Subject: Small rover for testing our driving software

Hello,

Our university group writes the software for a driverless race car. Every test on the full car needs a closed track and a crew, so we want a four-wheeled research rover with a lidar that runs the same software among cones. It must follow the curves a car follows, without dragging its tyres sideways. We will build three a year and rearrange the equipment often.

It carries equipment that we own, 2.4 kg in all:
- a lidar, 103.3 mm across and 71.7 high, with a 1/4-20 thread and two 4 mm locating holes 88.9 apart; it looks 15 degrees up and down from 39 mm above its base
- the lidar's interface box, 84 x 84 x 33
- two stereo cameras, 175 x 30 x 43, looking ahead to either side, with adjustable tilt
- an inertial unit, 46 x 45 x 24
- a computer, 110 x 110 x 72

These draw 55 W and must run for 0.7 hours. The lidar needs a clear view over the forward 150 degrees, and should see the floor from 1.2 m ahead.

The rover must fit a shelf of 700 x 560 mm and weigh at most 10 kg. It should reach 1 m/s, climb 10 degrees on firm dirt, turn on a radius of 0.8 m at the middle of its rear wheels, and pass over things 30 mm high. We drive on dry days, up to 40 °C.

Dropping off a kerb puts 310 N upward on a wheel; sliding into one puts 85 N sideways on it at the ground. A palm hits the stop button with 150 N, and a hand may lean on a camera with 50 N. A stop, by button or radio, must halt the rover within 0.5 m, and it must never restart by itself.

Our workshop does one-off work. There is no money for moulds, and students assemble with hand tools. We aim at 700 euros a rover, without the equipment above.

Regards

---

**What the kerb and the slope ask**

At the 10 kg limit, a 10 degree slope takes 17 N, and rolling on firm dirt about 8 N more (0.08 of the weight). On 135 mm tyres that is 25 × 0.0675 = 1.7 N m, or 0.84 N m on each of two driven wheels. The harder cases are the kerbs. The upward 310 N acts well outside the frame, and the sideways 85 N at the ground tilts a wheel with 85 × 0.0675 = 5.7 N m.

**Steering like the car**

Skid steering needs no pivots, but it drags the tyres, which the brief forbids. At 10 kg, with 0.8 friction and this wheelbase, turning on the spot would also take roughly 0.8 to 0.9 N m on each of four driven wheels. So the front wheels steer and the rear wheels drive.

The inner wheel turns 30 degrees. With a 305 mm wheelbase and kingpins 340 apart, the radius is 305 / tan 30° + 170 = 698 mm. A 400 mm wheelbase would need 863 mm and fail.

The frame is 300 wide and the front track 440. At full lock the tyre's inner shoulder still passes the frame by about 12 mm. Over the tyres the rover is 502 wide.

**A frame that can be rearranged**

A welded frame would be stiff, but every new bracket would mean drilling it. The frame is therefore slotted 20 x 20 aluminium profile, 600 x 300, sawn to length. A 4 mm laser-cut acrylic deck lies on top. Nuts in the slots take a bracket anywhere.

Deck and sensor platform are cut with a grid of 4.5 mm spare holes, because a new place on them would otherwise mean drilling. A hole is left out where its middle would lie within 8 mm of another edge. Holes weaken acrylic, so they stand 50 mm apart: a row takes 4.5 / 50 = 9% of the section, where 25 mm would take 18%. The hardest case is a hand on a camera's outer end, 114 mm beyond the platform's rods. Its 50 × 0.114 = 5.7 N m on 200 × 3² / 6 = 300 mm³ is 19 MPa, or 21 with the holes and perhaps twice that at their edges; acrylic breaks at about 70. But the load enters through one post's foot, 52 wide, and on that width alone it would be 73 MPa. How far it spreads has to be worked out; the platform may have to be thicker or of aluminium. Equipment whose own holes miss the grid goes on an adapter plate from the workshop.

The weak point of such a frame is its corners. A front wheel's middle stands 90 mm outboard of the joint between side and cross rail, so a drop brings up to 310 × 0.090 = 27.9 N m. Each end of the two inner cross rails therefore has an M5 screw as well as its corner bracket. The screw's head lies in the side rail's slot and is tightened through a 4 mm hole. At 3 N m it pulls with about 3 kN; over half the rail's width that holds 30 N m. This is only 8% above the drop, and a screw's pull scatters by more, so the joint isn't yet shown to hold: the corner bracket's share must be worked out, or a gusset plate added.

The wheels have no springs. At this speed the foam-filled tyres have to do, and the cost aim rules out four sprung arms.

**Front corners in plastic and steel**

Milled aluminium knuckles would be stronger than needed and would eat the budget. The knuckles are powder-printed PA12, with their bearing seats bored afterwards, because a printed surface is not true enough for a 0.06 mm press fit.

Each knuckle turns on an M5 kingpin and two 625 bearings. Printed PETG supports hold the pin above and below; PLA would soften in the sun. The pin clamps steel against steel, and its lower bush slides in the lower support, so 1.5 mm of error either way in rails and deck does not load the bearings.

The wheel's 10 mm stainless axle runs in two 6900 bearings with centres 30 apart. The sideways kerb load gives 5,740 / 30 = 191 N on each and 58 MPa in the axle, which yields at about 200.

**Servo and linkage**

With half of 10 kg on the front tyres, turning them at rest takes roughly 49 N × 0.8 × 22 mm = 0.86 N m at the kingpins. The servo's 25 mm horn works on a 40 mm arm, so straight ahead the servo needs 0.54 N m. At full left lock these levers are 21.2 and 37.7 mm, and the tie rod pulls 59.4 mm from the right kingpin but only 19.6 from the left one. With 0.43 N m a wheel, the servo then needs 0.43 × (1 + 59.4 / 19.6) × 21.2 / 37.7 = 0.97 N m; it gives 1.1 continuously.

It stalls at 3.2 N m, and a kerb could strip its gears. A bought servo saver yields at 2 N m. That is 80 N in the drag link, or 64 N on one tyre 50 mm from its kingpin. A tie rod links the 60 mm arms, so that both front wheels follow nearly the same turning centre. With the inner wheel at 30 degrees, that centre asks 19.4 of the outer one (1 / tan 30° + 340 / 305 = 2.85 = 1 / tan 19.4°). Arms that aim at the middle of the rear axle would turn it 21. They therefore aim 55 mm ahead of the axle, which is 34.2 degrees inward, and the tie rod's balls are 272.5 mm apart.

At full lock the arms stand at 34.2 + 30 = 64.2 and 34.2 − 19.4 = 14.8 degrees. The balls are then 340 − 60 × (sin 64.2° + sin 14.8°) = 270.6 mm apart across the rover and 60 × (cos 14.8° − cos 64.2°) = 31.9 along it, which makes 272.5 again. On the way there the outer wheel is at most 0.6 degree off.

**Keeping the kerb out of the gearboxes**

One motor would need a differential. Two brushed 12 V planetary gear motors are cheaper and give 0.9 N m each at 200 rpm.

A wheel straight on the gearbox shaft would stand 52 mm out. A drop would then put 310 × 52 = 16 N m into an 8 mm shaft, some 320 MPa, and into small gearbox bearings. Instead each rear wheel has its own axle in a PA12 carrier, and an Oldham coupling passes on only torque. The bearing centres are 14 apart, so the sideways case gives 410 N on each.

The carrier bolts to a bent steel bracket. At the rail's outer edge the drop causes 310 × 62 = 19.2 N m on 96 mm³, which is 200 MPa against a yield of 355.

**How high the lidar sits**

On the deck, the lidar's lowest beams would hit the deck's own front corners and the inertial unit. A 3 mm acrylic platform on six M8 rods, 115 above the deck, puts the lenses 266.5 above the floor. The lowest beam clears the front tyres by about 67 mm and the ends of the four front rods by nearly 6, and meets the floor at 266.5 / tan 15° = 995 mm.

The cameras sit to either side and above on printed posts, turned 40 degrees outward. One clamp bolt sets each tilt. They shade some of the lidar's upper beams, but only behind its sideways line.

**Power, stops and leads**

Separate packs keep motor surges away from the computer: three cells for the drives, four for the computer and sensors. Their plugs differ, so they cannot be swapped. Each has a fuse.

The stop button and a radio contact lie in one relay loop. Opening it cuts the drives and puts a 1.8 ohm resistor across each motor as a brake. Only the start button restores power. The button stands on a mast, 37 mm above the computer.

Motor leads pass the deck in a grommet. Cable ties relieve the power and servo plugs. The sensors' long leads lie coiled around the platform; one loop stands about 16 mm ahead of the frame.

**Building and servicing it**

The inner cross rails slide in from the frame's ends with their end screws, then the end rails close it. Servo, motors, rear axles and lower supports follow under the frame, then the deck, upper supports, knuckles, kingpins and links. The electrics come next, the sensor platform near the end, then wheels and packs. The platform rests on six nuts and is locked by four, so it lifts off whole once these and its leads are free. Packs come out upward after their strap is opened.

**Against the brief**

- Shelf: met, about 616 x 502 of the 700 x 560 with the cable loop, and about 530 wide at full lock.
- Mass: estimated at 8.5 to 9.3 kg, to be weighed.
- Speed: 1 m/s is met on the level; 1.4 m/s at 12 V and about 1.2 with the pack at its 10.5 V limit.
- Slope: at 10 kg the motors' peak of 1.4 N m suffices for a short climb. Their continuous 0.9 is barely above the estimated 0.84, so their heat on a long one, and grip on dirt, are to be tested.
- Turning radius: met, 0.70 m against 0.8.
- A car's curves without dragging tyres: met; the outer wheel turns the ideal 19.4 degrees at full lock and stays within 0.6 degree of the ideal before it.
- Things 30 mm high: met; the lowest screw heads are at 38.5.
- Lidar view: met, with the floor seen from 1.0 m, while the cameras tilt down no more than about 10 degrees.
- Running time: narrowly missed; 48.8 Wh × 0.8 / 55 W = 0.71 h leaves almost no margin, and the rover's own electronics and the lidar regulator's loss take more than that. A larger logic pack and holder are needed.
- Heat: to be tested. The relays' pull-in margin is small when warm, and the front wheels may lean as the printed supports give.
- Kerb loads: by the sums above the wheel axles and motor brackets hold, but the frame's joint is open; a drop test must confirm joints and prints.
- Palm on the button: to be tested. The mast's two screws see only about 110 N of pull each.
- Hand on a camera: to be tested, once the platform's thickness and material are settled. A push on one camera's outer end tries to lift the platform's other edge with up to 50 × 114 / 120 = 47 N, so two rods on each side have lock nuts.
- Stopping: missed on a slope, as the brake only slows the rover to a creep. On the level it is estimated at 0.4 m from 1.4 m/s, to be tested. If the controller fails, the watchdog opens the loop within 0.05 s, for 0.4 + 1.4 × 0.05 = 0.47 m; with 0.2 s it would be 0.4 + 1.4 × 0.2 = 0.68 m. In return, a brief hitch in the controller may stop the rover needlessly. A full pack's 12.6 V gives 1.5 m/s, which uses up the margin, so the controller must cap the speed at 1.4. For the slope, each rear motor needs a spring-applied brake that the relay loop releases. The controller must also hold the speed downhill to 0.5 m/s, and allow more only while the computer reports, from the inertial unit, that the rover isn't heading down. A 0.5 m stop then takes 2.5 + 17 = 19.5 N from rear tyres that carry about 40 N, half the weight less what shifts forward. At 1 m/s it would take 10 + 17 = 27 N, which dirt may not grip. The brakes' torque has to be worked out and the downhill stop tested on dirt, and they add mass and cost.
- No restart by itself: met by the start button.
- Carrying the equipment: met, with the inertial unit held by tape.
- Rearranging it: met. What bolts straight to the rails' slots moves freely, and the spare holes in deck and platform take the rest, directly or through an adapter plate.
- Volume and tooling: met; nothing needs a mould, and assembly takes keys, spanners, pliers, a vice and a soldering iron.
- Price: not costed; parts and brakes must be priced against the 700 euros before release. Stock profile, model-car wheels, brushed motors and printed knuckles serve it.

The rover has no holding brake and creeps on a slope, so it is parked with a chock. It has no main switch; the packs are unplugged.

The model that follows does not yet have the rear motors' spring-applied brakes, the larger logic pack with its holder or the controller's speed limits. They must be in, the frame's joint and the platform worked out, the stops measured and the other open tests passed, before its release.

design.py (build123d, millimetres) builds the pieces and their assembly, and ends with product, the parts list, where each made piece names the folder of its shop programs. Its other words: bodies: what moves as one, the first standing still; joins: how the copies of a body hold; joints: a tree, each at 0 in the pose drawn; loops: pins that close a linkage; rolls: how it runs on the floor; cables: drawn only; order: each copy with the way it comes from, and how far; show: about six seconds of the product at work; along: threaded on before the wire is fixed; in_place: wound, tied or threaded where it sits; yearly: how many are made in a year; spec: the ratings, loads, sizes and flows of such a product; drives: what moves each axis. Part 1 of 4:

FILE: design.py
"""Four-wheeled research rover with lidar. X runs rearward from the frame's front face, Y to the rover's right."""
from math import atan2, cos, degrees, radians, sin, sqrt, tan

from build123d import *


# Wheels and axles
TYRE_D, TYRE_W, LUG_H, LUG_PITCHES = 135, 62, 3.5, 18
RIM_D, RIM_SEAT_D, RIM_W, RIM_WALL, SPOKES = 66, 60, 56, 2, 6
HEX_AF, HEX_L = 12, 6  # 12 mm hexagon of model-car wheels, with an M4 centre screw
HUB_OFFSET, HUB_WEB = 7, 3  # floor of the hexagon socket, outboard of the wheel's middle
FRONT_X, WHEELBASE, FRONT_TRACK, REAR_TRACK = 143, 305, 440, 424
REAR_X = FRONT_X + WHEELBASE
AXLE_Z = TYRE_D / 2

# Clearance holes, ISO 273 medium, and the head of an ISO 10642 M4
CLEAR = {3: 3.4, 4: 4.5, 5: 5.5, 8: 9}
SINK_D = 9.2

# Frame of 20 x 20 profile, slot 6
FRAME_L, FRAME_W, RAIL = 600, 300, 20
SLOT, SLOT_MOUTH, LIP, SLOT_ROOM, SLOT_DEPTH, RAIL_WEB, RAIL_BORE = 6.2, 7.8, 1.8, 11, 6.1, 1.5, 4.2
CROSS_L = FRAME_W - 2 * RAIL
RAIL_Y = (FRAME_W - RAIL) / 2
AXLE_DROP = 21
FRAME_Z = AXLE_Z + AXLE_DROP
RAIL_Z = FRAME_Z + RAIL / 2
CROSS_X = (RAIL / 2, 185, REAR_X, FRAME_L - RAIL / 2)  # the two inner cross rails
# The inner cross rails take the wheels' tilting moment. An M5 in each end, its head in the side rail's slot, draws the joint shut before the bracket is tightened
END_SCREW_X, CROSS_TAP, KEY_HOLE = CROSS_X[1:3], 12, 4
STUB_L, STUB_AHEAD, STUB_TAP = 47, 30, 11
CORNER_LEG, CORNER_W, CORNER_T, CORNER_CHEEK, CORNER_HOLE = 21, 17, 3, 2, 13

# Deck
DECK_T, DECK_R = 4, 4
DECK_UNDER = FRAME_Z + RAIL
DECK_Z = DECK_UNDER + DECK_T
DECK_SCREW_X = (20, 290, 580)
SPARE_HOLE_AT = (74, -119)
SPARE_PITCH, SPARE_X, SPARE_WEB = 50, 65, 8  # grid of M4 holes in deck and platform; its columns miss the cross rails
GROMMET_AT, GROMMET_HOLE, GROMMET_PLAY = (500, 25), 25, 0.4

# Kingpin supports; y is measured from the side rail's middle, z from the face that seats
KINGPIN_Y = 170
REACH = KINGPIN_Y - RAIL_Y
SUPPORT_W, SUPPORT_PITCH, SUPPORT_NOSE = 35, 22, 9
UPPER_H, UPPER_DROP, UPPER_FLOOR, POCKET_W, UPPER_BLEND, UPPER_EDGE = 16, 9.5, 4, 22, 8, 0.8
LOWER_H, LOWER_T, LOWER_SINK, LOWER_NOSE = 29, 7, 5, 11
UPPER_UNDER = DECK_Z - UPPER_DROP
LOWER_UNDER = FRAME_Z - RAIL - LOWER_H

# Knuckle, from the point where kingpin and axle cross
BEARING_625, BEARING_6900 = (5, 8.5, 16, 5), (10, 13.8, 22, 6)  # kingpins and wheels: bore, inner ring, outside, width
BEARING_W, WHEEL_BEARING_W = BEARING_625[3], BEARING_6900[3]
SEAT_GRIP, SEAT_SHOULDER = 0.06, 1.5  # a seat in plastic is so much smaller than its bearing; its shoulder meets the outer ring only
SEAT_ROOM = 0.2  # the lower or inner seat is so much deeper than its bearing, so that neither kingpin nor circlip loads the balls when the nylon grows
# The kingpin clamps its stack to the upper support. The bush slides in the lower one, and takes up 1.5 either way of deck, rails and prints.
SPACER_D, SPACER_BORE, RING_NOSE, PRINT_PLAY = 8, 5.2, 0.5, 0.2
THRUST_L, THRUST_D, THRUST_SHANK = 1.5, 14, 7
BUSH_D, BUSH_FLOOR, BUSH_CUP, FORK_GAP = 12, 5, 9, 2
BUSH_L = LOWER_T + FORK_GAP
KNUCKLE_D, KNUCKLE_BORE = 22, 8.8  # the bore keeps the sleeve within 0.4 of the axis
KNUCKLE_LOW = LOWER_UNDER + BUSH_L - AXLE_Z
KNUCKLE_HIGH = UPPER_UNDER - THRUST_L - AXLE_Z
SLEEVE_L = KNUCKLE_HIGH - KNUCKLE_LOW - 2 * BEARING_W
HUB_D, HUB_BACK, HUB_BORE = 32, 11.5, 23  # the inner wheel bearing and the circlip go in straight through this bore
ARM_T, ARM_W, ARM_GAP, DRAG_ARM, TIE_ARM = 7, 15, 2, 40, 60
ARM_BOSS_D, ARM_BOSS_H, INSERT_D, INSERT_L = 12, 1.5, 6, 8
ARM_TOP = FRAME_Z - ARM_GAP
AIM_AHEAD = 55  # the arms aim at a point so far ahead of the rear axle's middle, which turns the outer wheel right at full lock
ACKERMANN = degrees(atan2(KINGPIN_Y, WHEELBASE - AIM_AHEAD))
TIE_BACK, TIE_IN = TIE_ARM * cos(radians(ACKERMANN)), TIE_ARM * sin(radians(ACKERMANN))

# Axles, each in one piece with its wheel's hexagon, and each in two bearings
JOURNAL_D, JOURNAL_PLAY, JOURNAL_FILLET, JOURNAL_FLAT = 10, 0.01, 0.2, 9
COLLAR_D, AXLE_NOSE, AXLE_HEX_L, AXLE_TAP, AXLE_DRILL = 13.5, 9, 6.5, 9, 11
CLIP_T, CLIP_LUG, GROOVE_D, GROOVE_W, GROOVE_LAND = 1, 3.3, 9.6, 1.1, 2.4  # DIN 471 10 x 1
FRONT_JOURNAL, REAR_JOURNAL = 36, 20  # over both bearings
FRONT_SHOULDER_Y, REAR_SHOULDER_Y = (track / 2 + HUB_OFFSET - AXLE_NOSE for track in (FRONT_TRACK, REAR_TRACK))
SNOUT = FRONT_SHOULDER_Y - KINGPIN_Y
FRONT_SHANK = FRONT_JOURNAL + GROOVE_W + GROOVE_LAND

# Rear drive: 36 mm planetary gear motor, four M3 on a 28 mm circle
MOTOR_Y, MOTOR_D, GEARBOX_L, CAN_L, ENCODER_L = 160, 36, 33, 57, 14
MOTOR_BOSS, MOTOR_BOSS_H, MOTOR_PCD, MOTOR_TAP, MOTOR_SHAFT_L, MOTOR_FLAT_L = 22, 2.5, 28, 7, 20, 15
SHAFT_D, SHAFT_FLAT, MOTOR_PLUG_UP = 8, 7, 7
OLDHAM_D, OLDHAM_L, OLDHAM_HUB, OLDHAM_TONGUE = 20, 22, 6.5, 4  # it passes only torque to the gearbox, and takes 1 of offset
OLDHAM_Y = MOTOR_Y + MOTOR_SHAFT_L + 1 + OLDHAM_HUB - OLDHAM_L
REAR_SHANK = REAR_SHOULDER_Y - OLDHAM_Y - OLDHAM_L + OLDHAM_HUB
SET_SCREW_L, SET_SCREW_TURN = 5, 60  # the set screws are reached from below, clear of the carrier's screws
BRACKET_W, BRACKET_T, BRACKET_R, BRACKET_BELOW, BRACKET_PITCH, BRACKET_CORNER, BRACKET_ROUND = 70, 4, 7.5, 19, 50, 4, 14
BRACKET_FOOT = MOTOR_Y - RAIL_Y + RAIL / 2
BRACKET_PILOT = MOTOR_BOSS + 0.3
BRACKET_NOTCH, BRACKET_NOTCH_Z = 34, AXLE_DROP - BRACKET_T - BRACKET_R  # the gearbox lies between the two feet
BRACKET_RELIEFS = [(s * (BRACKET_NOTCH - BRACKET_T) / 2, BRACKET_NOTCH_Z) for s in (-1, 1)]  # centres of the bend reliefs' round ends
CARRIER_D, CARRIER_T, CARRIER_W, CARRIER_H = 33, 7, 56, 35
CARRIER_L = REAR_SHOULDER_Y - MOTOR_Y - BRACKET_T
CARRIER_HOLES = [(x, y) for x in (-22, 22) for y in (-7, 7)]
MOTOR_HOLES = [(MOTOR_PCD / 2 * cos(radians(a)), MOTOR_PCD / 2 * sin(radians(a))) for a in (45, 135, 225, 315)]

# Steering servo of standard size with a 25-tooth spline, and its linkage
SERVO_L, SERVO_W, SERVO_EARS, SERVO_EAR_T, SERVO_UP, SERVO_DOWN, SERVO_AXIS = 40.4, 20, 54.5, 2.5, 10, 26.7, 10.1
SERVO_COLLAR, SPLINE_D, SPLINE_TOP, SPLINE_TEETH = 11.6, 5.9, 15.4, 25
SERVO_MID = SERVO_AXIS - SERVO_L / 2
SERVO_HOLES = [(x, SERVO_MID + y) for y in (-24.75, 24.75) for x in (-5, 5)]
HORN_L, HORN_TO, HORN_T, HORN_W = 25, 28.5, 4.5, 11
SAVER_FROM, SAVER_FLOOR, SAVER_SPLIT, SAVER_D, SAVER_JOURNAL, SAVER_SPRING_D, SAVER_KEY = 12.1, 16.5, 18, 15, 9, 21, 5
SERVO_AT = (FRONT_X + DRAG_ARM - HORN_L, 25)
SERVO_Z = FRAME_Z + SERVO_EAR_T
SERVO_PLATE_T, SERVO_PLATE_PITCH = 3, 80
SERVO_PLATE_BACK = CROSS_X[1] - SERVO_AT[0]
BALL_D, BALL_W, EYE_D, EYE_W, SHANK_L, SHANK_D, SHANK_TAP = 11.11, 8, 16, 6, 27, 9, 11  # female M5 rod end
TIE_ROD_L, DRAG_ROD_L = 236, 110  # M5 rod, class 8.8
TIE_TUBE_L, DRAG_TUBE_L, TUBE_D, TUBE_WALL = 205, 78, 10, 2
TIE_X, TIE_Y, TIE_Z = FRONT_X + TIE_BACK, KINGPIN_Y - TIE_IN, ARM_TOP - ARM_T - ARM_BOSS_H - BALL_W / 2
DRAG_X, DRAG_Z = FRONT_X + DRAG_ARM, SERVO_Z - HORN_TO - ARM_BOSS_H - BALL_W / 2  # no part of the linkage hangs lower than the motors

# Sensor platform on its rods
PLATFORM_X, PLATFORM_L, PLATFORM_W, PLATFORM_T, PLATFORM_RISE = 25, 200, 150, 3, 115
PLATFORM_Z = DECK_Z + PLATFORM_RISE
PLATFORM_UNDER = PLATFORM_Z - PLATFORM_T
ROD_L, ROD_PROUD = 145, 13
ROD_AT = [(x, y) for y in (-60, 60) for x in (40, 120, 212)]

# Lidar: 1/4-20 UNC thread and two locating holes
LIDAR_X, LIDAR_D, LIDAR_H, LIDAR_BASE_H, LIDAR_CAP_Z, LIDAR_PINS = 80, 103.3, 71.7, 20, 58, 88.9
LIDAR_WINDOW_D, LIDAR_FLOOR, LIDAR_SHAFT_D, LIDAR_LEAD_Z, TRIPOD_D = 102, 8, 12, 11, 6.35
LIDAR_NOTCH_TURN, LIDAR_NOTCH_W, LIDAR_NOTCH_H = 245, 0.8, 4
LIDAR_LENS_Y, LIDAR_LENS_Z, LIDAR_LENS_D = 15, 39, 24

# Camera posts, trays and cameras; x points the way the camera looks
POST_AT, POST_SPLAY, CAMERA_DIP = (155, 55), 40, {-1: 4, 1: 1}
FOOT_W, FOOT_AHEAD, FOOT_BEHIND, FOOT_T = 52, 3, 52, 5
FOOT_HOLES = [(x, y) for x in (-20, -44) for y in (-19.5, 19.5)]
POST_W, POST_DEPTH, POST_H, POST_KNEE, POST_NOSE, POST_RAKE = 26, 50, 113, 56, 42, 30
CLAMP_X, CLAMP_Z, LUG_W, LUG_R, FORK_PLAY = 30, 99, 10, 10, 0.3
TRAY_L, TRAY_T, TRAY_H, TRAY_DEPTH, TRAY_AHEAD, TRAY_BELOW = 178, 4, 34, 46, 25, 22
CAMERA_L, CAMERA_H, CAMERA_DEPTH, BASELINE, LENS_D = 175, 30, 43, 120, 15
CAMERA_HOLES = [(22, y) for y in (-18, 18)]
CAMERA_PORT_Y = -28

# Inertial unit; it is taped to the deck, and its ears stay empty
IMU_AT, IMU_BODY, IMU_H, IMU_BASE_T, IMU_PORT_Z, IMU_PORT_Y, IMU_AERIAL_Y = (36, -110), 39, 24, 4, 13, -7, 9
IMU_HOLES = [(x, y) for x in (-20.5, 20.5) for y in (-19.5, 19.5)]

# Lidar interface box
BOX_AT, BOX_SIDE, BOX_H, BOX_LID, BOX_FLANGE, BOX_WALL = (285, -76), 84, 33, 4, 12, 2
BOX_HOLES = [(0, s * (BOX_SIDE + BOX_FLANGE) / 2) for s in (-1, 1)]
BOX_PORT_Z, BOX_LIDAR_Y, BOX_NET_Y, BOX_POWER_Y = 15, -22, 30, 20

# Computer
# Its ports, as (y, z), are gathered on the front face and its feet are tapped
COMPUTER_AT, COMPUTER_SIDE, COMPUTER_H, COMPUTER_BASE_H = (280, 71), 110, 72, 32
COMPUTER_HOLES = [(x, y) for x in (-42, 42) for y in (-42, 42)]
USB_PORTS, NET_PORT, POWER_PORT = [(y, z) for y in (-34, 12) for z in (13, 24)], (32, 13), (32, 26)
USB_A, USB_B, USB_C, RJ45 = (12, 4.5, 9), (8, 7.3, 8), (8.3, 2.5, 6.5), (11.7, 8, 14)  # shell width, height, depth
BARREL_D, BARREL_L, PLUG_L, USB_B_PLUG_L = 5.5, 9.5, 22, 38
CONTACT = 0.04  # a socket's springs stand so far into its plug

# Boards
BOARD_T, BOARD_HOLE, STANDOFF_L = 1.6, 3.2, 10
PIN_PITCH, PIN_W, PIN_L, XH_PITCH, VH_PITCH, XT30_PITCH = 2.54, 0.64, 6, 2.5, 3.96, 5
BOARD_Z = DECK_Z + STANDOFF_L
UNO_AT, UNO_TURN, UNO_L, UNO_W, UNO_USB = (474, -42), 120, 68.6, 53.3, (-6.3, 38.1, 7.1)
UNO_HOLES = [(14, 2.5), (66, 7.6), (66, 35.6)]
HEADERS = [(27.94, 2.54, 8), (45.72, 50.8, 8), (50.8, 2.54, 6), (18.8, 50.8, 10)]  # Arduino Uno R3: x and y of the first pin, pins
SOCKET_H, HEADER_H, SHIELD_FROM = 8.5, 2.5, 15
SHIELD_UP = BOARD_T + SOCKET_H + HEADER_H
SHIELD_PLUGS = {"drive": (43.3, 42), "servo": (29, 42), "watchdog": (51, 31), "left": (45.8, 20.5), "right": (63.4, 11),
                "monitor": (59.8, 42)}  # pin 1 of each JST XH socket
DRIVE_AT, DRIVE_L, DRIVE_W = (423, 92), 90, 76
DRIVE_HOLES = [(x, y) for x in (-41, 41) for y in (-34, 34)]
# Its keyed sockets face out from the edges, so they are plugged with the shelf on: x and y of pin 1, turn, pitch
DRIVE_PLUGS = {"pack": (26, -24.5, 0, XT30_PITCH), "left": (-33, -24, 0, VH_PITCH), "right": (4, -24, 0, VH_PITCH), "servo": (31, -6, 90, VH_PITCH),
               "stop": (-4, 29, 180, XH_PITCH), "radio": (9, 29, 180, XH_PITCH), "control": (-36, 25, -90, XH_PITCH)}
REGULATOR_AT, REGULATOR_L, REGULATOR_W = [(364, 30), (508, 95)], 54, 26
REGULATOR_HOLES = [(-9.5, -23), (9.5, 23)]
XT30, XT30_SHELL, XT30_AT = (10.2, 5.2, 8), (8.8, 3.8, 5), 23  # body, the part that plugs in, distance from the regulator's middle
BREADBOARD_AT, BREADBOARD_L, BREADBOARD_W, BREADBOARD_H = (421, -117), 90, 46, 9
MODULE_L, MODULE_W, RADIO_L, RADIO_W, JUMPER_L = 53, 21, 28, 12, 16
MODULE_AT, RADIO_AT, LAMP_AT = (6, -3), (-9, 3.5), (15, 3.5)  # in pitches from the breadboard's middle
# The watchdog's row ends in B8 (column 0.5), B9, 5 V, ground and 3.3 V (-3.5). The receiver has state (-4.5), enable, 5 V, ground, and its contact (-8.5, -9.5)
JUMPER_AT = {"contact": (-9, 2.5), "radio supply": (-7, 2.5), "radio lines": (-5, 2.5), "supply": (-2, 2.5), "feed": (-2, 3.5), "lines": (0, 2.5)}

# Shelf over the drive board
SHELF_AT, SHELF_L, SHELF_W, SHELF_RISE = (411, 108), 140, 80, 40
SHELF_HOLES = [(x, y) for y in (-34, 18) for x in (-64, 64)]
SHELF_Z = DECK_Z + SHELF_RISE + PLATFORM_T

# Mast on the right rail's outer face; the stop button on its top stands 37 above the computer, the start button in its side
MAST_X, MAST_H, MAST_W, MAST_DEPTH, MAST_WALL, MAST_FOOT, MAST_PITCH = 340, 106, 31, 29, 3, 50, 34
STOP_HOLE, STOP_DEPTH, STOP_RISE = 16.2, 34, 27
START_HOLE, START_DEPTH, START_UP = 12.2, 23, 46

# Packs in their holders: length, width, height
DRIVE_PACK, DRIVE_PACK_AT = (138, 25, 46), (558, 50)
LOGIC_PACK, LOGIC_PACK_AT = (106, 34, 40), (542, -44)
HOLDER_WALL, HOLDER_FLOOR, HOLDER_PLAY, HOLDER_LOW, HOLDER_PITCH = 2.4, 4, 0.8, 3, 60
SCALLOP_W, SCALLOP_H = 38, 22  # finger and thumb lift the pack straight out, by its middle
PAD = (80, 24, 2)  # foam between a pack and the holder's screws
PACK_UP = HOLDER_FLOOR + PAD[2]
STRAP_W, STRAP_T, STRAP_SLOT = 20, 1.5, (24, 4)
LOGIC_PLUG_AT, DRIVE_PLUG_AT, BALANCE_PLUG_AT = (552, -111), (567, -130, 156), (541, -115, 210)
FUSE_AT, DRIVE_FUSE_AT = (540, -86), (584, -98)  # each fuse lies next to its pack's plug; the drive pack's
ALARM, ALARM_AT = (20, 40, 11), (587, 30)  # cell alarm on the logic pack's balance lead

# Cable ties through the deck relieve the plugs: x, y, the leads' heading, their diameter, their number
TIED_LEADS = {"pack": (473, 22, 90, 3, 2), "logic": (385, 36, 90, 2.4, 2), "servo": (290, -10, 180, 1.6, 3)}
SERVO_PLUG, SERVO_PLUG_AT = (30, 10, 4), (240, -10)
BAND_W, BAND_T, BAND_PITCH = 2.5, 1, 8

# Fasteners by thread
CAP_HEAD = {3: (5.5, 3, 2.5), 4: (7, 4, 3), 5: (8.5, 5, 4)}  # ISO 4762: head diameter, height, key
BUTTON_HEAD = {3: (5.7, 1.65, 2), 4: (7.6, 2.2, 2.5), 5: (9.5, 2.75, 3), TRIPOD_D: (11.1, 3.4, 4)}  # ISO 7380
NUT = {3: (5.5, 2.4), 4: (7, 3.2), 5: (8, 4.7), 8: (13, 6.8)}  # ISO 4032: across flats, height
WASHER = {3: (3.2, 7, 0.5), 4: (4.3, 9, 0.8), 5: (5.3, 10, 1), 6: (6.4, 12, 1.6), 8: (8.4, 16, 1.6)}  # ISO 7089
LOCK_NUT_H, JAM_NUT_H = {3: 4, 4: 5, 5: 6.2}, 2.5  # ISO 10511, ISO 4035
WASHER_T = WASHER[5][2]

STANDING = (Align.CENTER, Align.CENTER, Align.MIN)
HANGING = (Align.CENTER, Align.CENTER, Align.MAX)
CUT = Mode.SUBTRACT


def block(x0, x1, y0, y1, z0, z1, mode=Mode.ADD):
    """A box between limits, in the part that is being built."""
    with Locations(((x0 + x1) / 2, (y0 + y1) / 2, (z0 + z1) / 2)):
        Box(abs(x1 - x0), abs(y1 - y0), abs(z1 - z0), mode=mode)


def disc(d, z0, z1, mode=Mode.ADD):
    """A cylinder along Z between two heights, in the part that is being built."""
    with Locations((0, 0, (z0 + z1) / 2)):
        Cylinder(d / 2, abs(z1 - z0), mode=mode)


def seat(at, way=(0, 0, 1), along=None):
    """A place whose Z points that way and whose X runs along."""
    return Plane(origin=at, z_dir=way, x_dir=along or ((0, 1, 0) if way[0] else (1, 0, 0))).location


# ---------------------------------------------------------------- frame and plates

def rail_section():
    half, slant = RAIL / 2, RAIL_WEB / sqrt(2)
    floor = half - SLOT_DEPTH
    flank = [(SLOT_MOUTH / 2, half), (SLOT / 2, half - (SLOT_MOUTH - SLOT) / 2), (SLOT / 2, half - LIP),
             (SLOT_ROOM / 2, half - LIP), (SLOT_ROOM / 2, SLOT_ROOM / 2 + slant), (floor - slant, floor)]
    with BuildSketch() as section:
        RectangleRounded(RAIL, RAIL, 1)
        with PolarLocations(0, 4):
            Polygon(*flank[::-1], *[(-x, y) for x, y in flank], align=None, mode=CUT)
        Circle(RAIL_BORE / 2, mode=CUT)
    return section.sketch


def make_side_rail():
    with BuildPart() as rail:
        extrude(rail_section(), amount=FRAME_L)
        with BuildSketch(Plane.YZ):
            with Locations(*[(0, x) for x in END_SCREW_X]):
                Circle(KEY_HOLE / 2)  # in the slot's floor, for the end screw's key
        extrude(amount=RAIL, both=True, mode=CUT)
    return rail.part


def make_cross_rail():
    with BuildPart() as rail:
        extrude(rail_section(), amount=CROSS_L)
        disc(5, 0, CROSS_TAP, CUT)  # M5 for the end screws
        disc(5, CROSS_L - CROSS_TAP, CROSS_L, CUT)
    return rail.part


def make_stub_rail():
    with BuildPart() as rail:
        extrude(rail_section(), amount=STUB_L)
        disc(5, 0, STUB_TAP, CUT)  # M5 for the corner bracket
        with BuildSketch(Plane.XZ):
            with Locations((0, STUB_AHEAD)), GridLocations(0, SUPPORT_PITCH, 1, 2):
                Circle(CLEAR[5] / 2)
        extrude(amount=RAIL, both=True, mode=CUT)
    return rail.part


def link_tube(length):
    """Clamped between two nuts, it keeps a steering link's M5 rod from bending"""
    with BuildPart() as tube:
        Cylinder(TUBE_D / 2, length)
        Cylinder(TUBE_D / 2 - TUBE_WALL, length, mode=CUT)
    return tube.part


def make_tie_rod_tube():
    return link_tube(TIE_TUBE_L)


def make_drag_link_tube():
    return link_tube(DRAG_TUBE_L)


def spare_holes(plate, first, length, side):
    """A grid for equipment that moves, less the holes too near another edge, in the sketch that is being built."""
    rims = plate.edges()
    grid = [(x, y) for x in range(first, length, SPARE_PITCH) for y in range(-side, side + 1, SPARE_PITCH)]
    with Locations(*[p for p in grid if min(rim.distance_to(Vertex(*p, 0)) for rim in rims) > SPARE_WEB]):
        Circle(CLEAR[4] / 2, mode=CUT)


def make_deck():
    with BuildPart() as deck:
        with BuildSketch() as outline:
            with Locations((FRAME_L / 2, 0)):
                RectangleRounded(FRAME_L, FRAME_W, DECK_R)
            for d, places in ((CLEAR[5], DECK_SCREWS + UPPER_SCREWS), (CLEAR[4], BOX_SCREWS + HOLDER_SCREWS),
                              (CLEAR[3], STANDOFFS + SHELF_POSTS + COMPUTER_SCREWS + BAND_HOLES)):
                with Locations(*[(p.position.X, p.position.Y) for p in places]):
                    Circle(d / 2, mode=CUT)
            with Locations(*ROD_AT):
                Circle(CLEAR[8] / 2, mode=CUT)
            with Locations(SPARE_HOLE_AT):
                Circle(CLEAR[4] / 2, mode=CUT)
            with Locations(GROMMET_AT):
                Circle(GROMMET_HOLE / 2, mode=CUT)
            with Locations((SERVO_AT[0], SERVO_AT[1] + SERVO_MID)):
                RectangleRounded(SERVO_W + 4, SERVO_L + 6, 3, mode=CUT)  # the servo's floor and lead
            for place, pack in ((DRIVE_HOLDER, DRIVE_PACK), (LOGIC_HOLDER, LOGIC_PACK)):
                with Locations(*[Pos(0, 0, -DECK_Z) * place * Pos(0, s * (holder_width(pack) + STRAP_SLOT[1]) / 2) for s in SIDES]):
                    SlotOverall(*STRAP_SLOT, mode=CUT)
            spare_holes(outline, SPARE_X, FRAME_L, 100)
        extrude(amount=DECK_T)
    return deck.part


def make_platform():
    with BuildPart() as platform:
        with BuildSketch() as outline:
            with Locations((PLATFORM_L / 2, 0)):
                RectangleRounded(PLATFORM_L, PLATFORM_W, 1)
            with Locations((-PLATFORM_X, 0)):
                with Locations(*ROD_AT):
                    Circle(CLEAR[8] / 2, mode=CUT)
                with Locations(*[(p.position.X, p.position.Y) for p in FOOT_SCREWS]):
                    Circle(CLEAR[4] / 2, mode=CUT)
                with Locations((LIDAR_X, 0)):
                    Circle(3.4, mode=CUT)
                    with GridLocations(0, LIDAR_PINS, 1, 2):
                        Circle(2.05, mode=CUT)
            spare_holes(outline, SPARE_X - PLATFORM_X, PLATFORM_L, 50)
        extrude(amount=PLATFORM_T)
    return platform.part


def make_shelf():
    with BuildPart() as shelf:
        with BuildSketch():
            RectangleRounded(SHELF_L, SHELF_W, 3)
            with Locations(*SHELF_HOLES):
                Circle(CLEAR[3] / 2, mode=CUT)
        extrude(amount=PLATFORM_T)
    return shelf.part


def make_servo_plate():
    """Carries the servo under the front cross rail; the origin lies on the servo's axis"""
    front, back = -SERVO_W / 2 - 10, SERVO_PLATE_BACK + RAIL / 2
    with BuildPart() as plate:
        with BuildSketch() as outline:
            with Locations(((front + back) / 2, 0)):
                Rectangle(back - front, SERVO_PLATE_PITCH + RAIL)
            with Locations((0, SERVO_MID)):
                Rectangle(SERVO_W + 2, SERVO_L + 0.6, mode=CUT)
            with Locations((back, SERVO_MID)):
                Rectangle(2 * back, SERVO_L + 0.6, mode=CUT)
            fillet(outline.vertices(), 2)
            with Locations(*SERVO_HOLES):
                Circle(CLEAR[3] / 2, mode=CUT)
            with Locations((SERVO_PLATE_BACK, 0)), GridLocations(0, SERVO_PLATE_PITCH, 1, 2):
                Circle(CLEAR[5] / 2, mode=CUT)
        extrude(amount=SERVO_PLATE_T)
    return plate.part


def make_motor_bracket():
    """The origin lies on the axle, in the gearbox's face; Y points outboard."""
    top, t = AXLE_DROP, BRACKET_T
    with BuildPart() as bracket:
        with BuildSketch(Plane.YZ) as angle:
            Polygon((0, -BRACKET_BELOW), (t, -BRACKET_BELOW), (t, top), (-BRACKET_FOOT, top), (-BRACKET_FOOT, top - t), (0, top - t), align=None)
            fillet(angle.vertices().sort_by_distance((t, top))[0], BRACKET_R + t)
            fillet(angle.vertices().sort_by_distance((0, top - t))[0], BRACKET_R)
        extrude(amount=BRACKET_W / 2, both=True)
        fillet(bracket.edges().filter_by(Axis.Y).group_by(Axis.Z)[0], BRACKET_ROUND)
        fillet(bracket.edges().filter_by(Axis.Z).group_by(Axis.Y)[0], BRACKET_CORNER)
        block(-BRACKET_NOTCH / 2, BRACKET_NOTCH / 2, -BRACKET_FOOT, t, BRACKET_NOTCH_Z, top, CUT)
        with Locations(seat((0, 0, 0), RIGHT)):
            disc(MOTOR_D, 0, t)
        with BuildSketch(Plane.XZ):
            Circle(BRACKET_PILOT / 2)
            with Locations(*MOTOR_HOLES):
                Circle(CLEAR[3] / 2)
            with Locations(*CARRIER_HOLES):
                Circle(2)  # M4
            with Locations(*BRACKET_RELIEFS):
                SlotCenterPoint((0, t), (0, 0), t)
        extrude(amount=-t, mode=CUT)
        with Locations((0, RAIL_Y - MOTOR_Y, 0)), GridLocations(BRACKET_PITCH, 0, 2, 1):
            disc(CLEAR[5], top - t, top, CUT)
    return bracket.part


# ---------------------------------------------------------------- printed pieces

def make_upper_support():
    """The red block on the deck's edge; it holds the kingpin's nut. Y points outboard."""
    nose, lip = REACH + SUPPORT_NOSE, RAIL / 2 + 11
    with BuildPart() as support:
        with BuildSketch(Plane.YZ) as side:
            Polygon((-8, 0), (lip, 0), (lip, -UPPER_DROP), (nose, -UPPER_DROP), (nose, 0), (nose - 12, 12), (lip, UPPER_H), (-8, UPPER_H), align=None)
            fillet(side.vertices().sort_by_distance((lip, UPPER_H))[:2], UPPER_BLEND)
        extrude(amount=SUPPORT_W / 2, both=True)
        with BuildSketch(Plane.XY.offset(-UPPER_DROP)) as plan:
            with Locations((0, -8)):
                Rectangle(SUPPORT_W, nose + 8, align=(Align.CENTER, Align.MIN))
            chamfer(plan.vertices().group_by(Axis.Y)[-1], 5)
            fillet(plan.vertices().group_by(Axis.Y)[0], 3)
        extrude(amount=UPPER_DROP + UPPER_H, mode=Mode.INTERSECT)
        crown = support.edges().filter_by(Axis.Z, reverse=True).filter_by_position(Axis.Z, 1, UPPER_H + 1)
        fillet(crown - crown.filter_by(Axis.X).filter_by_position(Axis.Y, 0, nose), UPPER_EDGE)
        with BuildSketch():
            with Locations((0, REACH - 4)):
                RectangleRounded(POCKET_W, 20, 2, align=(Align.CENTER, Align.MIN))
        extrude(amount=UPPER_H, mode=CUT)
        with BuildSketch(Plane.XY.offset(UPPER_FLOOR - UPPER_DROP)):
            with Locations((0, REACH)):
                RegularPolygon(NUT[5][0] / 2 + 0.2, 6, major_radius=False)
        extrude(amount=UPPER_H + UPPER_DROP, mode=CUT)
        with Locations((0, REACH)):
            disc(THRUST_SHANK + PRINT_PLAY, -UPPER_DROP, 0, CUT)
        with GridLocations(SUPPORT_PITCH, 0, 2, 1):
            disc(CLEAR[5], 0, UPPER_H, CUT)
    return support.part


def make_lower_support():
    """Under the stub rail; it guides the kingpin's bush. Y points outboard."""
    with BuildPart() as support:
        block(-SUPPORT_W / 2, SUPPORT_W / 2, -RAIL / 2, RAIL / 2, -LOWER_H, 0)
        with BuildSketch(Plane.XY.offset(-LOWER_H)):
            Polygon((-SUPPORT_W / 2, RAIL / 2), (SUPPORT_W / 2, RAIL / 2), (LOWER_NOSE, REACH), (-LOWER_NOSE, REACH), align=None)
            with Locations((0, REACH)):
                Circle(LOWER_NOSE)
        extrude(amount=LOWER_T)
        with BuildSketch(Plane.YZ):
            with Locations((RAIL / 2, LOWER_T - LOWER_H)):
                Polygon((0, 0), (7, 0), (0, 7), align=None)  # gusset
        extrude(amount=8, both=True)
        fillet(support.edges().filter_by(Axis.Z).group_by(Axis.Y)[0], 3)
        block(-6, 6, 0.2 - SLOT / 2, SLOT / 2 - 0.2, 0, 1.6)  # tongue in the rail's slot
        chamfer(support.edges().group_by(Axis.Z)[-1], 0.4)
        with Locations(seat((0, REACH, -LOWER_H), DOWN)):
            CounterSinkHole((BUSH_D + PRINT_PLAY) / 2, BUSH_D / 2 + 0.6, LOWER_T, 90)
        with GridLocations(SUPPORT_PITCH, 0, 2, 1):
            disc(CLEAR[5], -LOWER_H, 0, CUT)
            disc(WASHER[5][1] + 0.4, -LOWER_H, LOWER_SINK - LOWER_H, CUT)
    return support.part


def bearing_bore(bearing, start, end, neck=None, way_in=None):
    """Half section of a bore with a seat and a lead-in at each end, as (radius, length along it); from way_in a wide bore leads to the first seat."""
    r, shoulder, width = (bearing[2] - SEAT_GRIP) / 2, bearing[2] / 2 - SEAT_SHOULDER, bearing[3]
    side = [(r, 0.5), (r, width), (shoulder, width)] + ([(shoulder, width + 0.8), (neck / 2, width + 0.8)] if neck else [])
    mouth = [(0, start), (r + 0.5, start)] if way_in is None else [(0, way_in), (HUB_BORE / 2 + 0.5, way_in), (HUB_BORE / 2, way_in + 0.5), (HUB_BORE / 2, start)]
    deeper = side[:1] + [(a, b + SEAT_ROOM) for a, b in side[1:]]
    return [*mouth, *[(a, start + b) for a, b in deeper], *[(a, end - b) for a, b in side[::-1]], (r + 0.5, end), (0, end)]


def make_right_knuckle():
    """Kingpin along Z, axle along Y, steering arm to the rear; the arm's inner edge is the stop"""
    r, top = KNUCKLE_D / 2, ARM_TOP - AXLE_Z
    drag, tie = (z + BALL_W / 2 - AXLE_Z for z in (DRAG_Z, TIE_Z))
    with BuildPart() as knuckle:
        disc(KNUCKLE_D, KNUCKLE_LOW, KNUCKLE_HIGH)
        with Locations(seat((0, 0, 0), RIGHT)):
            disc(HUB_D, -HUB_BACK, SNOUT)
        with BuildSketch(Plane.YZ):
            Polygon((0, KNUCKLE_LOW), (KNUCKLE_D, KNUCKLE_LOW), (SNOUT - 8, -r - 2), (SNOUT - 18, r + 2), (0, KNUCKLE_HIGH - 4), align=None)  # gussets
        extrude(amount=6, both=True)
        with BuildSketch(Plane.XY.offset(top)):
            SlotCenterPoint((DRAG_ARM / 2, 0), (DRAG_ARM, 0), ARM_W)
        extrude(amount=drag + ARM_BOSS_H - top)
        with BuildSketch(Plane.XY.offset(top)):
            SlotCenterPoint(((DRAG_ARM + TIE_BACK) / 2, -TIE_IN / 2), (TIE_BACK, -TIE_IN), ARM_W)
        extrude(amount=-ARM_T)
        with Locations((DRAG_ARM, 0, drag), (TIE_BACK, -TIE_IN, tie)):
            disc(ARM_BOSS_D, 0, ARM_BOSS_H)
            disc(INSERT_D, 0, INSERT_L + 2, CUT)
        with BuildSketch(Plane.XZ):
            Polygon(*bearing_bore(BEARING_625, KNUCKLE_LOW, KNUCKLE_HIGH, neck=KNUCKLE_BORE), align=None)
        revolve(axis=Axis.Z, mode=CUT)
        with BuildSketch():
            Polygon(*bearing_bore(BEARING_6900, SNOUT - FRONT_JOURNAL, SNOUT, way_in=-HUB_BACK), align=None)
        revolve(axis=Axis.Y, mode=CUT)
    return knuckle.part


def make_left_knuckle():
    with BuildPart() as knuckle:
        add(make_right_knuckle())
        mirror(about=Plane.XZ, mode=Mode.REPLACE)
    return knuckle.part


def make_bearing_carrier():
    """Its two bearings take the rear wheel's load and tilting moment off the gearbox"""
    with BuildPart() as carrier:
        with BuildSketch():
            RectangleRounded(CARRIER_W, CARRIER_H, 8)
            with Locations(*CARRIER_HOLES):
                Circle(CLEAR[4] / 2, mode=CUT)
        extrude(amount=CARRIER_T)
        with BuildSketch(Plane.XZ):
            Polygon((0, CARRIER_T), (CARRIER_H / 2 - 0.2, CARRIER_T), (CARRIER_D / 2, 2 * CARRIER_T), (CARRIER_D / 2, CARRIER_L), (0, CARRIER_L), align=None)
        revolve(axis=Axis.Z)
        with BuildSketch(Plane.XZ):
            Polygon(*bearing_bore(BEARING_6900, CARRIER_L - REAR_JOURNAL, CARRIER_L, way_in=0), align=None)
        revolve(axis=Axis.Z, mode=CUT)
        with BuildSketch():
            with PolarLocations(MOTOR_PCD / 2 - 2.5, 4, 45):
                SlotCenterToCenter(5, BUTTON_HEAD[3][0] + 0.4)  # the motor's screw heads centre and clock it
        extrude(amount=2.2, mode=CUT)
        with Locations(Rot(0, 0, SET_SCREW_TURN) * seat((0, 0, CARRIER_L - REAR_SHANK + OLDHAM_HUB / 2), AFT)):
            disc(6, 0, CARRIER_H, CUT)  # the axle's set screw is reached through here
    return carrier.part


def make_camera_post():
    crown = -POST_DEPTH + (POST_H - FOOT_T) * tan(radians(POST_RAKE))
    with BuildPart() as post:
        with BuildSketch() as foot:
            with Locations(((FOOT_AHEAD - FOOT_BEHIND) / 2, 0)):
                Rectangle(FOOT_AHEAD + FOOT_BEHIND, FOOT_W)
            chamfer(foot.vertices(), 3)
        extrude(amount=FOOT_T)
        with BuildSketch(Plane.XZ) as side:
            Polygon((-POST_DEPTH, FOOT_T), (0, FOOT_T), (0, POST_KNEE), (POST_NOSE, POST_KNEE + POST_NOSE), (POST_NOSE, POST_H), (crown, POST_H), align=None)
            fillet(side.vertices().group_by(Axis.Y)[-1], 3)
        extrude(amount=POST_W / 2, both=True)
        root = post.faces().filter_by(Plane.XY).sort_by(Axis.Z)[1].inner_wires()[0]
        fillet(root.edges().sort_by(Axis.X)[1:], 2)  # front and sides
        block(CLAMP_X - LUG_R - 6, POST_NOSE, -LUG_W / 2, LUG_W / 2 + FORK_PLAY, POST_KNEE, POST_H, CUT)  # fork that the bolt draws onto the tray's lug
        with BuildSketch(Plane.XZ):
            with Locations((CLAMP_X, CLAMP_Z)):
                Circle(CLEAR[5] / 2)
        extrude(amount=POST_W, both=True, mode=CUT)
        with Locations(*[(x, y, FOOT_T) for x, y in FOOT_HOLES]):
            CounterSinkHole(CLEAR[4] / 2, SINK_D / 2, FOOT_T, 90)
    return post.part


def make_camera_tray():
    """The origin lies on the clamp bolt."""
    back, floor = TRAY_AHEAD, -TRAY_BELOW
    slope = LUG_R / sqrt(2)
    with BuildPart() as tray:
        with BuildSketch(Plane.XZ) as angle:
            with Locations((back, floor)):
                Polygon((0, 0), (TRAY_DEPTH, 0), (TRAY_DEPTH, TRAY_T), (TRAY_T, TRAY_T), (TRAY_T, TRAY_H), (0, TRAY_H), align=None)
            fillet(angle.vertices().sort_by_distance((back, floor))[0], 2)  # heel
        extrude(amount=TRAY_L / 2, both=True)
        fillet(tray.edges().filter_by(Axis.X).group_by(Axis.Z)[-1] + tray.edges().filter_by(Axis.Z).group_by(Axis.X)[-1], 2.5)
        with BuildSketch(Plane.XZ):
            Circle(LUG_R)
            Polygon((-slope, -slope), (TRAY_BELOW - 2 * slope, floor), (back, floor), (back, LUG_R), (0, LUG_R), align=None)
            Circle(CLEAR[5] / 2, mode=CUT)
        extrude(amount=LUG_W / 2, both=True)
        with BuildSketch(Plane.YZ.offset(back)):
            with Locations((CAMERA_PORT_Y, floor + TRAY_T + CAMERA_H / 2)):
                RectangleRounded(15, 11, 4)  # the camera's plug
            with Locations((0, floor + TRAY_H - 9)), GridLocations(TRAY_L - 24, 0, 2, 1):
                Circle(CLEAR[3] / 2)
        extrude(amount=TRAY_T, mode=CUT)
        with Locations(*[(back + TRAY_T + x, y) for x, y in CAMERA_HOLES]):
            disc(CLEAR[3], floor, floor + TRAY_T, CUT)
    return tray.part


def make_grommet():
    """Lines the cables' hole in the deck, which is too thick for a stock grommet"""
    with BuildPart() as grommet:
        disc(GROMMET_HOLE + 8, 0, 2)
        disc(GROMMET_HOLE - GROMMET_PLAY, -DECK_T - 2, 0)
        disc(GROMMET_HOLE - 6, -DECK_T - 2, 2, CUT)
        chamfer(grommet.edges().filter_by(GeomType.CIRCLE).group_by(SortBy.RADIUS)[0], 1.2)
    return grommet.part


def make_stop_mast():
    """The origin lies on the rail's lower outer edge; it is open toward the deck, where the leads leave."""
    half, foot = MAST_W / 2, MAST_FOOT / 2
    side = [(foot, 0), (foot, RAIL), (half, 2 * RAIL), (half, MAST_H)]
    with BuildPart() as mast:
        with BuildSketch(Plane.XZ) as outline:
            Polygon(*side, *[(-x, z) for x, z in side[::-1]], align=None)
            fillet(outline.vertices(), 3)
            with Locations((0, RAIL / 2)), GridLocations(MAST_PITCH, 0, 2, 1):
                Circle(CLEAR[5] / 2, mode=CUT)
            with Locations((0, START_UP)):
                Circle((START_HOLE + PRINT_PLAY) / 2, mode=CUT)
        extrude(amount=-MAST_DEPTH)
        block(MAST_WALL - half, half - MAST_WALL, 0, MAST_DEPTH - MAST_WALL, RAIL + DECK_T, MAST_H - MAST_WALL, CUT)
        with Locations((0, MAST_DEPTH / 2)):
            disc(STOP_HOLE + PRINT_PLAY, MAST_H - MAST_WALL, MAST_H, CUT)
    return mast.part


def holder_width(pack):
    return pack[1] + 2 * (HOLDER_PLAY + HOLDER_WALL)


def pack_holder(pack):
    length, width, height = pack[0] + 2 * HOLDER_PLAY, pack[1] + 2 * HOLDER_PLAY, PACK_UP + pack[2] - HOLDER_LOW
    with BuildPart() as holder:
        with BuildSketch():
            RectangleRounded(length + 2 * HOLDER_WALL, holder_width(pack), 3)
        extrude(amount=height)
        with BuildSketch(Plane.XY.offset(HOLDER_FLOOR)):
            RectangleRounded(length, width, 1)
        extrude(amount=height, mode=CUT)
        chamfer(holder.faces().sort_by(Axis.Z)[-1].inner_wires()[0].edges(), 0.8)
        with BuildSketch(Plane.XZ):
            with Locations((0, height)):
                RectangleRounded(SCALLOP_W, 2 * SCALLOP_H, 8)
        extrude(amount=width, both=True, mode=CUT)
        with Locations((0, 0, HOLDER_FLOOR)), GridLocations(HOLDER_PITCH, 0, 2, 1):
            CounterSinkHole(CLEAR[4] / 2, SINK_D / 2, HOLDER_FLOOR, 90)
    return holder.part


def make_drive_pack_holder():
    return pack_holder(DRIVE_PACK)


def make_logic_pack_holder():
    return pack_holder(LOGIC_PACK)


# ---------------------------------------------------------------- turned pieces

def wheel_axle(journal, shank, flat=0):
    """The collar's shoulder lies on z = 0; the hexagon with its M4 thread points to +Z, the journal with its circlip groove to -Z"""
    r, collar, groove = (JOURNAL_D - JOURNAL_PLAY) / 2, COLLAR_D / 2, GROOVE_D / 2
    with BuildPart() as axle:
        with BuildSketch(Plane.XZ) as section:
            Polygon((0, -shank), (r - 0.6, -shank), (r, 0.6 - shank), (r, -journal - GROOVE_W), (groove, -journal - GROOVE_W), (groove, -journal), (r, -journal),
                    (r, 0), (collar, 0), (collar, AXLE_NOSE - 1), (collar - 1, AXLE_NOSE), (2, AXLE_NOSE), (2, AXLE_NOSE - AXLE_TAP), (1.65, AXLE_NOSE - AXLE_TAP),
                    (1.65, AXLE_NOSE - AXLE_DRILL), (0, AXLE_NOSE - AXLE_DRILL - 1), align=None)
            fillet(section.vertices().sort_by_distance((r, 0))[0], JOURNAL_FILLET)
        revolve(axis=Axis.Z)
        with BuildSketch(Plane.XY.offset(AXLE_NOSE)):
            Circle(COLLAR_D)
            RegularPolygon(HEX_AF / 2 - 0.05, 6, major_radius=False, mode=CUT)
        extrude(amount=-AXLE_HEX_L, mode=CUT)
        if flat:
            block(JOURNAL_FLAT - JOURNAL_D / 2, JOURNAL_D, -JOURNAL_D, JOURNAL_D, -shank, flat - shank, CUT)
    return axle.part


def make_stub_axle():
    return wheel_axle(FRONT_JOURNAL, FRONT_SHANK)


def make_rear_axle():
    return wheel_axle(REAR_JOURNAL, REAR_SHANK, OLDHAM_HUB)


def make_thrust_ring():
    """Glued into the upper support: its flange carries the rover, and the kingpin's nut tightens on its shank"""
    with BuildPart() as ring:
        disc(SPACER_D, 0, RING_NOSE)
        disc(THRUST_D, RING_NOSE, THRUST_L)
        disc(THRUST_SHANK, THRUST_L, THRUST_L + UPPER_FLOOR)
        chamfer(ring.edges().group_by(Axis.Z)[-1], 0.3)
        disc(SPACER_BORE, 0, THRUST_L + UPPER_FLOOR, CUT)
    return ring.part


def make_kingpin_bush():
    """It rides on the kingpin's head, and its nose bears on the lower inner ring"""
    with BuildPart() as bush:
        disc(BUSH_D, 0, BUSH_L - RING_NOSE)
        chamfer(bush.edges().group_by(Axis.Z)[-1], 0.5)
        disc(SPACER_D, 0, BUSH_L)
        disc(BUSH_CUP, 0, BUSH_L - BUSH_FLOOR, CUT)
        disc(SPACER_BORE, 0, BUSH_L, CUT)
    return bush.part


def make_kingpin_sleeve():
    with BuildPart() as sleeve:
        disc(SPACER_D, 0, SLEEVE_L)
        disc(SPACER_BORE, 0, SLEEVE_L, CUT)
    return sleeve.part


# ---------------------------------------------------------------- circuit boards

def make_drive_board():
    """Main relay, brake relay and two H-bridges"""
    with BuildPart() as board:
        with BuildSketch():
            Rectangle(DRIVE_L, DRIVE_W)
            with Locations(*DRIVE_HOLES):
                Circle(BOARD_HOLE / 2, mode=CUT)
        extrude(amount=BOARD_T)
    return board.part


def make_shield():
    """Takes the controller's pins to keyed sockets; the origin is the controller board's corner."""
    with BuildPart() as board:
        block(SHIELD_FROM, UNO_L, 0, UNO_W, 0, BOARD_T)
        with Locations(*[(x + k * PIN_PITCH, y) for x, y, pins in HEADERS for k in range(pins)]):
            disc(1, 0, BOARD_T, CUT)
    return board.part


# ---------------------------------------------------------------- bought wheel, axis along Z, outer face up

def foam_section():
    with BuildSketch(Plane.XZ) as section:
        with Locations((RIM_SEAT_D / 2, 0)):
            Rectangle(TYRE_D / 2 - LUG_H - 3 - RIM_SEAT_D / 2, RIM_W - 4 * RIM_WALL, align=(Align.MIN, Align.CENTER))
        chamfer(section.vertices().group_by(Axis.X)[-1], 11)
    return section.sketch


def tread_lug(outline):
    """A lug at -X from its outline, as (across, round); its top follows the tread's crown and shoulder."""
    r, z = TYRE_D / 2 - 0.3, TYRE_W / 2
    tread = [(-r, 9.9), (1.2 - r, 15.5), (4.2 - r, 22.5), (9.5 - r, z - 3), (16.5 - r, z), (19.5 - r, z), (20.5 - r, z - 4)]
    with BuildPart() as lug:
        with BuildSketch(Plane.XZ):
            Polygon(*tread, *[(a, -b) for a, b in tread[::-1]], align=None)
        extrude(amount=z, both=True)
        with BuildSketch(Plane((-r - 1, 0, 0), (0, 0, 1), (1, 0, 0))):
            Polygon(*outline, align=None)
        extrude(amount=r, mode=Mode.INTERSECT)
    return lug.part

def make_tyre():
    z, crown = TYRE_W / 2, TYRE_D / 2 - LUG_H
    lugs = {1: [(0.6, 2.8), (7, -6.2), (14.5, 2.8), (11.5, 6.2), (7, 0.8), (3, 5.8)],  # by degrees within a pitch: chevron
            -9.5: [(1, 1.5), (6.5, -5), (9.5, -1), (4, 5)],  # slanted block
            -8: [(13, 3.5), (18.5, -4.5), (32, -3), (32, 3), (21.5, 2), (17, 7.5)]}  # shoulder lug, wrapped onto the side wall
    flank = [(RIM_D / 2, RIM_W / 2 - 0.5), (39, z - 1.6), (45, z - 1.1), (crown - 6.5, z - 7.3), (crown - 1.5, 12)]
    other = [(a, -b) for a, b in flank]
    with BuildPart() as tyre:
        with BuildSketch(Plane.XZ):
            with BuildLine():
                for points in (flank, other):
                    ThreePointArc(*points[:3])
                    ThreePointArc(*points[2:])
                ThreePointArc(flank[-1], (crown, 0), other[-1])
                Line(flank[0], other[0])
            make_face()
        revolve(axis=Axis.Z)
        disc(RIM_D + 2, RIM_WALL - RIM_W / 2, RIM_W / 2 - RIM_WALL)  # beads
        disc(RIM_SEAT_D, -RIM_W, RIM_W, CUT)
        pitch = [Rot(half, 0, 0) * Rot(0, 0, angle) * tread_lug(outline) for angle, outline in lugs.items() for half in (0, 180)]
        with PolarLocations(0, LUG_PITCHES, 94):
            add(pitch)
        revolve(foam_section(), axis=Axis.Z, mode=CUT)
    return tyre.part


def make_tyre_foam():
    with BuildPart() as foam:
        revolve(foam_section(), axis=Axis.Z)
    return foam.part


def make_rim():
    lip, r, z = RIM_D / 2, RIM_SEAT_D / 2, RIM_W / 2
    with BuildPart() as rim:
        with BuildSketch(Plane.XZ) as barrel:
            Polygon((r - RIM_WALL, -z), (lip, -z), (lip, RIM_WALL - z), (r, RIM_WALL - z), (r, z - RIM_WALL), (lip, z - RIM_WALL), (lip, z),
                    (r + 0.5, z), (r, z - 0.8), (r - 1.5, z - 0.8), (r - RIM_WALL, z - 5), (r - 4, z - 6), (r - 4, z - 9), (r - RIM_WALL, z - 11), align=None)
            fillet(barrel.vertices().sort_by_distance((lip, z))[0], 1)
        revolve(axis=Axis.Z)
        disc(20, HUB_OFFSET - HEX_L, 13)
        with BuildPart(mode=Mode.PRIVATE) as spoke:
            with BuildSketch(Plane.XZ):
                Polygon((8, 5), (r - 1, z - 11), (r - 1, z - 2), (r - 4, z - 2), (8, 12.5), align=None)
            extrude(amount=3.5, both=True)
            with BuildSketch(Plane.XZ):
                Polygon((12, 14), (r - 6, z - 5), (r - 6, z), (12, z), align=None)  # flute along the spoke
            extrude(amount=1.5, both=True, mode=CUT)
        with PolarLocations(0, SPOKES):
            add(spoke.part)
        with PolarLocations(r - 3.2, 2 * SPOKES, 15):
            disc(2, z - 7, z - 4)  # mock bolt heads
        with BuildSketch(Plane.XY.offset(HUB_OFFSET)):
            RegularPolygon(HEX_AF / 2 + 0.05, 6, major_radius=False)
        extrude(amount=-HEX_L, mode=CUT)
        disc(4.2, 0, z, CUT)
        disc(11, HUB_OFFSET + HUB_WEB, z, CUT)
    return rim.part


# ---------------------------------------------------------------- bought drives

def make_gearbox():
    with BuildPart() as box:
        disc(MOTOR_D, -GEARBOX_L, 0)
        chamfer(box.edges(), 0.5)
        disc(MOTOR_BOSS, 0, MOTOR_BOSS_H)
        with Locations(*MOTOR_HOLES):
            disc(3, -MOTOR_TAP, 0, CUT)
        disc(SHAFT_D + 0.1, -MOTOR_TAP, MOTOR_BOSS_H, CUT)
    return box.part


def make_motor():
    end = -GEARBOX_L - CAN_L
    tail = end - ENCODER_L
    with BuildPart() as motor:
        disc(MOTOR_D - 0.2, end, -GEARBOX_L)
        fillet(motor.edges().group_by(Axis.Z)[0], 1)
        disc(32, tail, end)  # encoder under its cap
        with Locations((0, -MOTOR_PLUG_UP)):
            block(-7.5, 7.5, -2.5, 2.5, tail - 4.5, tail)  # six-way plug
    return motor.part


def make_motor_shaft():
    with BuildPart() as shaft:
        disc(SHAFT_D, -MOTOR_TAP, MOTOR_SHAFT_L)
        chamfer(shaft.edges().group_by(Axis.Z)[-1], 0.4)
        block(SHAFT_FLAT - SHAFT_D / 2, SHAFT_D, -SHAFT_D, SHAFT_D, MOTOR_SHAFT_L - MOTOR_FLAT_L, MOTOR_SHAFT_L, CUT)
    return shaft.part


def make_oldham_hub(bore):
    """Its tongue runs along X."""
    with BuildPart() as hub:
        disc(OLDHAM_D, 0, OLDHAM_HUB + OLDHAM_TONGUE - 0.5)
        with GridLocations(0, OLDHAM_D + OLDHAM_TONGUE, 1, 2):
            block(-OLDHAM_D, OLDHAM_D, -OLDHAM_D / 2, OLDHAM_D / 2, OLDHAM_HUB, OLDHAM_L, CUT)
        disc(bore, 0, OLDHAM_L, CUT)
        with Locations(seat((0, 0, OLDHAM_HUB / 2), OLDHAM_SCREWS[bore])):
            disc(4, 0, OLDHAM_D, CUT)
    return hub.part


def make_oldham_disc():
    top = OLDHAM_L - OLDHAM_HUB
    with BuildPart() as middle:
        disc(OLDHAM_D, OLDHAM_HUB, top)
        disc(JOURNAL_D, 0, top, CUT)
        block(-OLDHAM_D, OLDHAM_D, -OLDHAM_TONGUE / 2, OLDHAM_TONGUE / 2, 0, OLDHAM_HUB + OLDHAM_TONGUE - 0.3, CUT)
        block(-OLDHAM_TONGUE / 2, OLDHAM_TONGUE / 2, -OLDHAM_D, OLDHAM_D, top - OLDHAM_TONGUE + 0.3, top, CUT)
    return middle.part


def make_servo_case():
    with BuildPart() as case:
        with BuildSketch(Plane.XY.offset(-SERVO_DOWN)):
            with Locations((0, SERVO_MID)):
                RectangleRounded(SERVO_W, SERVO_L, 1.5)
        extrude(amount=SERVO_DOWN + SERVO_UP)
        with BuildSketch():
            with Locations((0, SERVO_MID)):
                RectangleRounded(SERVO_W, SERVO_EARS, 1.5)
            with Locations(*SERVO_HOLES):
                Circle(2.2, mode=CUT)
        extrude(amount=SERVO_EAR_T)
        disc(13, SERVO_UP, SERVO_COLLAR)
        with Locations((0, -8)):
            disc(10, SERVO_UP, SERVO_COLLAR)
        disc(SPLINE_D + 0.1, SERVO_EAR_T, SERVO_COLLAR, CUT)
    return case.part


def spline_outline(play=0):
    turns = [(180 * k / SPLINE_TEETH, SPLINE_D / 2 - 0.05 - 0.3 * (k % 2) + play) for k in range(2 * SPLINE_TEETH)]
    return [(r * cos(radians(a)), r * sin(radians(a))) for a, r in turns]


def make_servo_output():
    with BuildPart() as output:
        disc(SPLINE_D, SERVO_EAR_T, SAVER_FROM - 0.2)
        with BuildSketch(Plane.XY.offset(SPLINE_TOP)):
            Polygon(*spline_outline(), align=None)
        extrude(amount=SERVO_COLLAR - SPLINE_TOP)
        disc(3, SPLINE_TOP - 6, SPLINE_TOP, CUT)
    return output.part


def saver_drum(z0, z1):
    """A drum with its key, which lies in the gap of the servo saver's C-spring, in the part that is being built."""
    disc(SAVER_D, z0, z1)
    block(0, SAVER_SPRING_D / 2, -SAVER_KEY / 2, SAVER_KEY / 2, z0, z1)


def make_saver_hub():
    with BuildPart() as hub:
        saver_drum(SAVER_FROM, SAVER_SPLIT)
        disc(SAVER_JOURNAL, SAVER_SPLIT, HORN_TO)
        disc(SAVER_JOURNAL + 2, HORN_TO, HORN_TO + 1)
        with BuildSketch(Plane.XY.offset(SAVER_FROM)):
            Polygon(*spline_outline(0.03), align=None)
        extrude(amount=SPLINE_TOP - SAVER_FROM, mode=CUT)
        disc(3.2, SAVER_FROM, SAVER_FLOOR, CUT)
        disc(6.5, SAVER_FLOOR, HORN_TO + 1, CUT)
    return hub.part


def make_saver_spring():
    with BuildPart() as spring:
        disc(SAVER_SPRING_D, SAVER_FROM + 0.4, HORN_TO - HORN_T)
        disc(SAVER_D, SAVER_FROM, HORN_TO, CUT)
        block(0, SAVER_SPRING_D, -SAVER_KEY / 2, SAVER_KEY / 2, SAVER_FROM, HORN_TO, CUT)
    return spring.part


def make_servo_horn():
    with BuildPart() as horn:
        with BuildSketch(Plane.XY.offset(HORN_TO)):
            SlotCenterPoint((-HORN_L / 2, 0), (0, 0), HORN_W)
            Circle(SAVER_SPRING_D / 2 + 0.5)
        extrude(amount=-HORN_T)
        saver_drum(SAVER_SPLIT, HORN_TO - HORN_T)
        disc(SAVER_JOURNAL + 0.05, SAVER_SPLIT, HORN_TO, CUT)
        with Locations((-HORN_L, 0)):
            disc(HORN_W - 1, HORN_TO, HORN_TO + ARM_BOSS_H)
            disc(5, SAVER_SPLIT, HORN_TO + ARM_BOSS_H, CUT)
    return horn.part


def make_rod_end():
    """The ball's bore runs along Y, the shank along -Z."""
    with BuildPart() as end:
        Cylinder(EYE_D / 2, EYE_W, rotation=(90, 0, 0))
        fillet(end.edges().filter_by(GeomType.CIRCLE), 0.9)
        disc(SHANK_D, -SHANK_L, -(BALL_D + EYE_D) / 4)
        with BuildSketch(Plane.XY.offset(-SHANK_L)):
            RegularPolygon(SHANK_D / 2, 6, major_radius=False)
        extrude(amount=4)
        disc(5, -SHANK_L, SHANK_TAP - SHANK_L, CUT)
        with Locations(*[seat((0, s * EYE_W / 2, 0), (0, s, 0)) for s in SIDES]):
            disc(12.6, -0.3, 0, CUT)  # the race lies a little below the eye's faces
        Sphere(BALL_D / 2 + 0.03, mode=CUT)
    return end.part


def make_rod_end_ball():
    with BuildPart() as ball:
        Sphere(BALL_D / 2)
        Box(2 * BALL_D, BALL_W, 2 * BALL_D, mode=Mode.INTERSECT)
        Cylinder(2.5, BALL_W, rotation=(90, 0, 0), mode=CUT)
    return ball.part
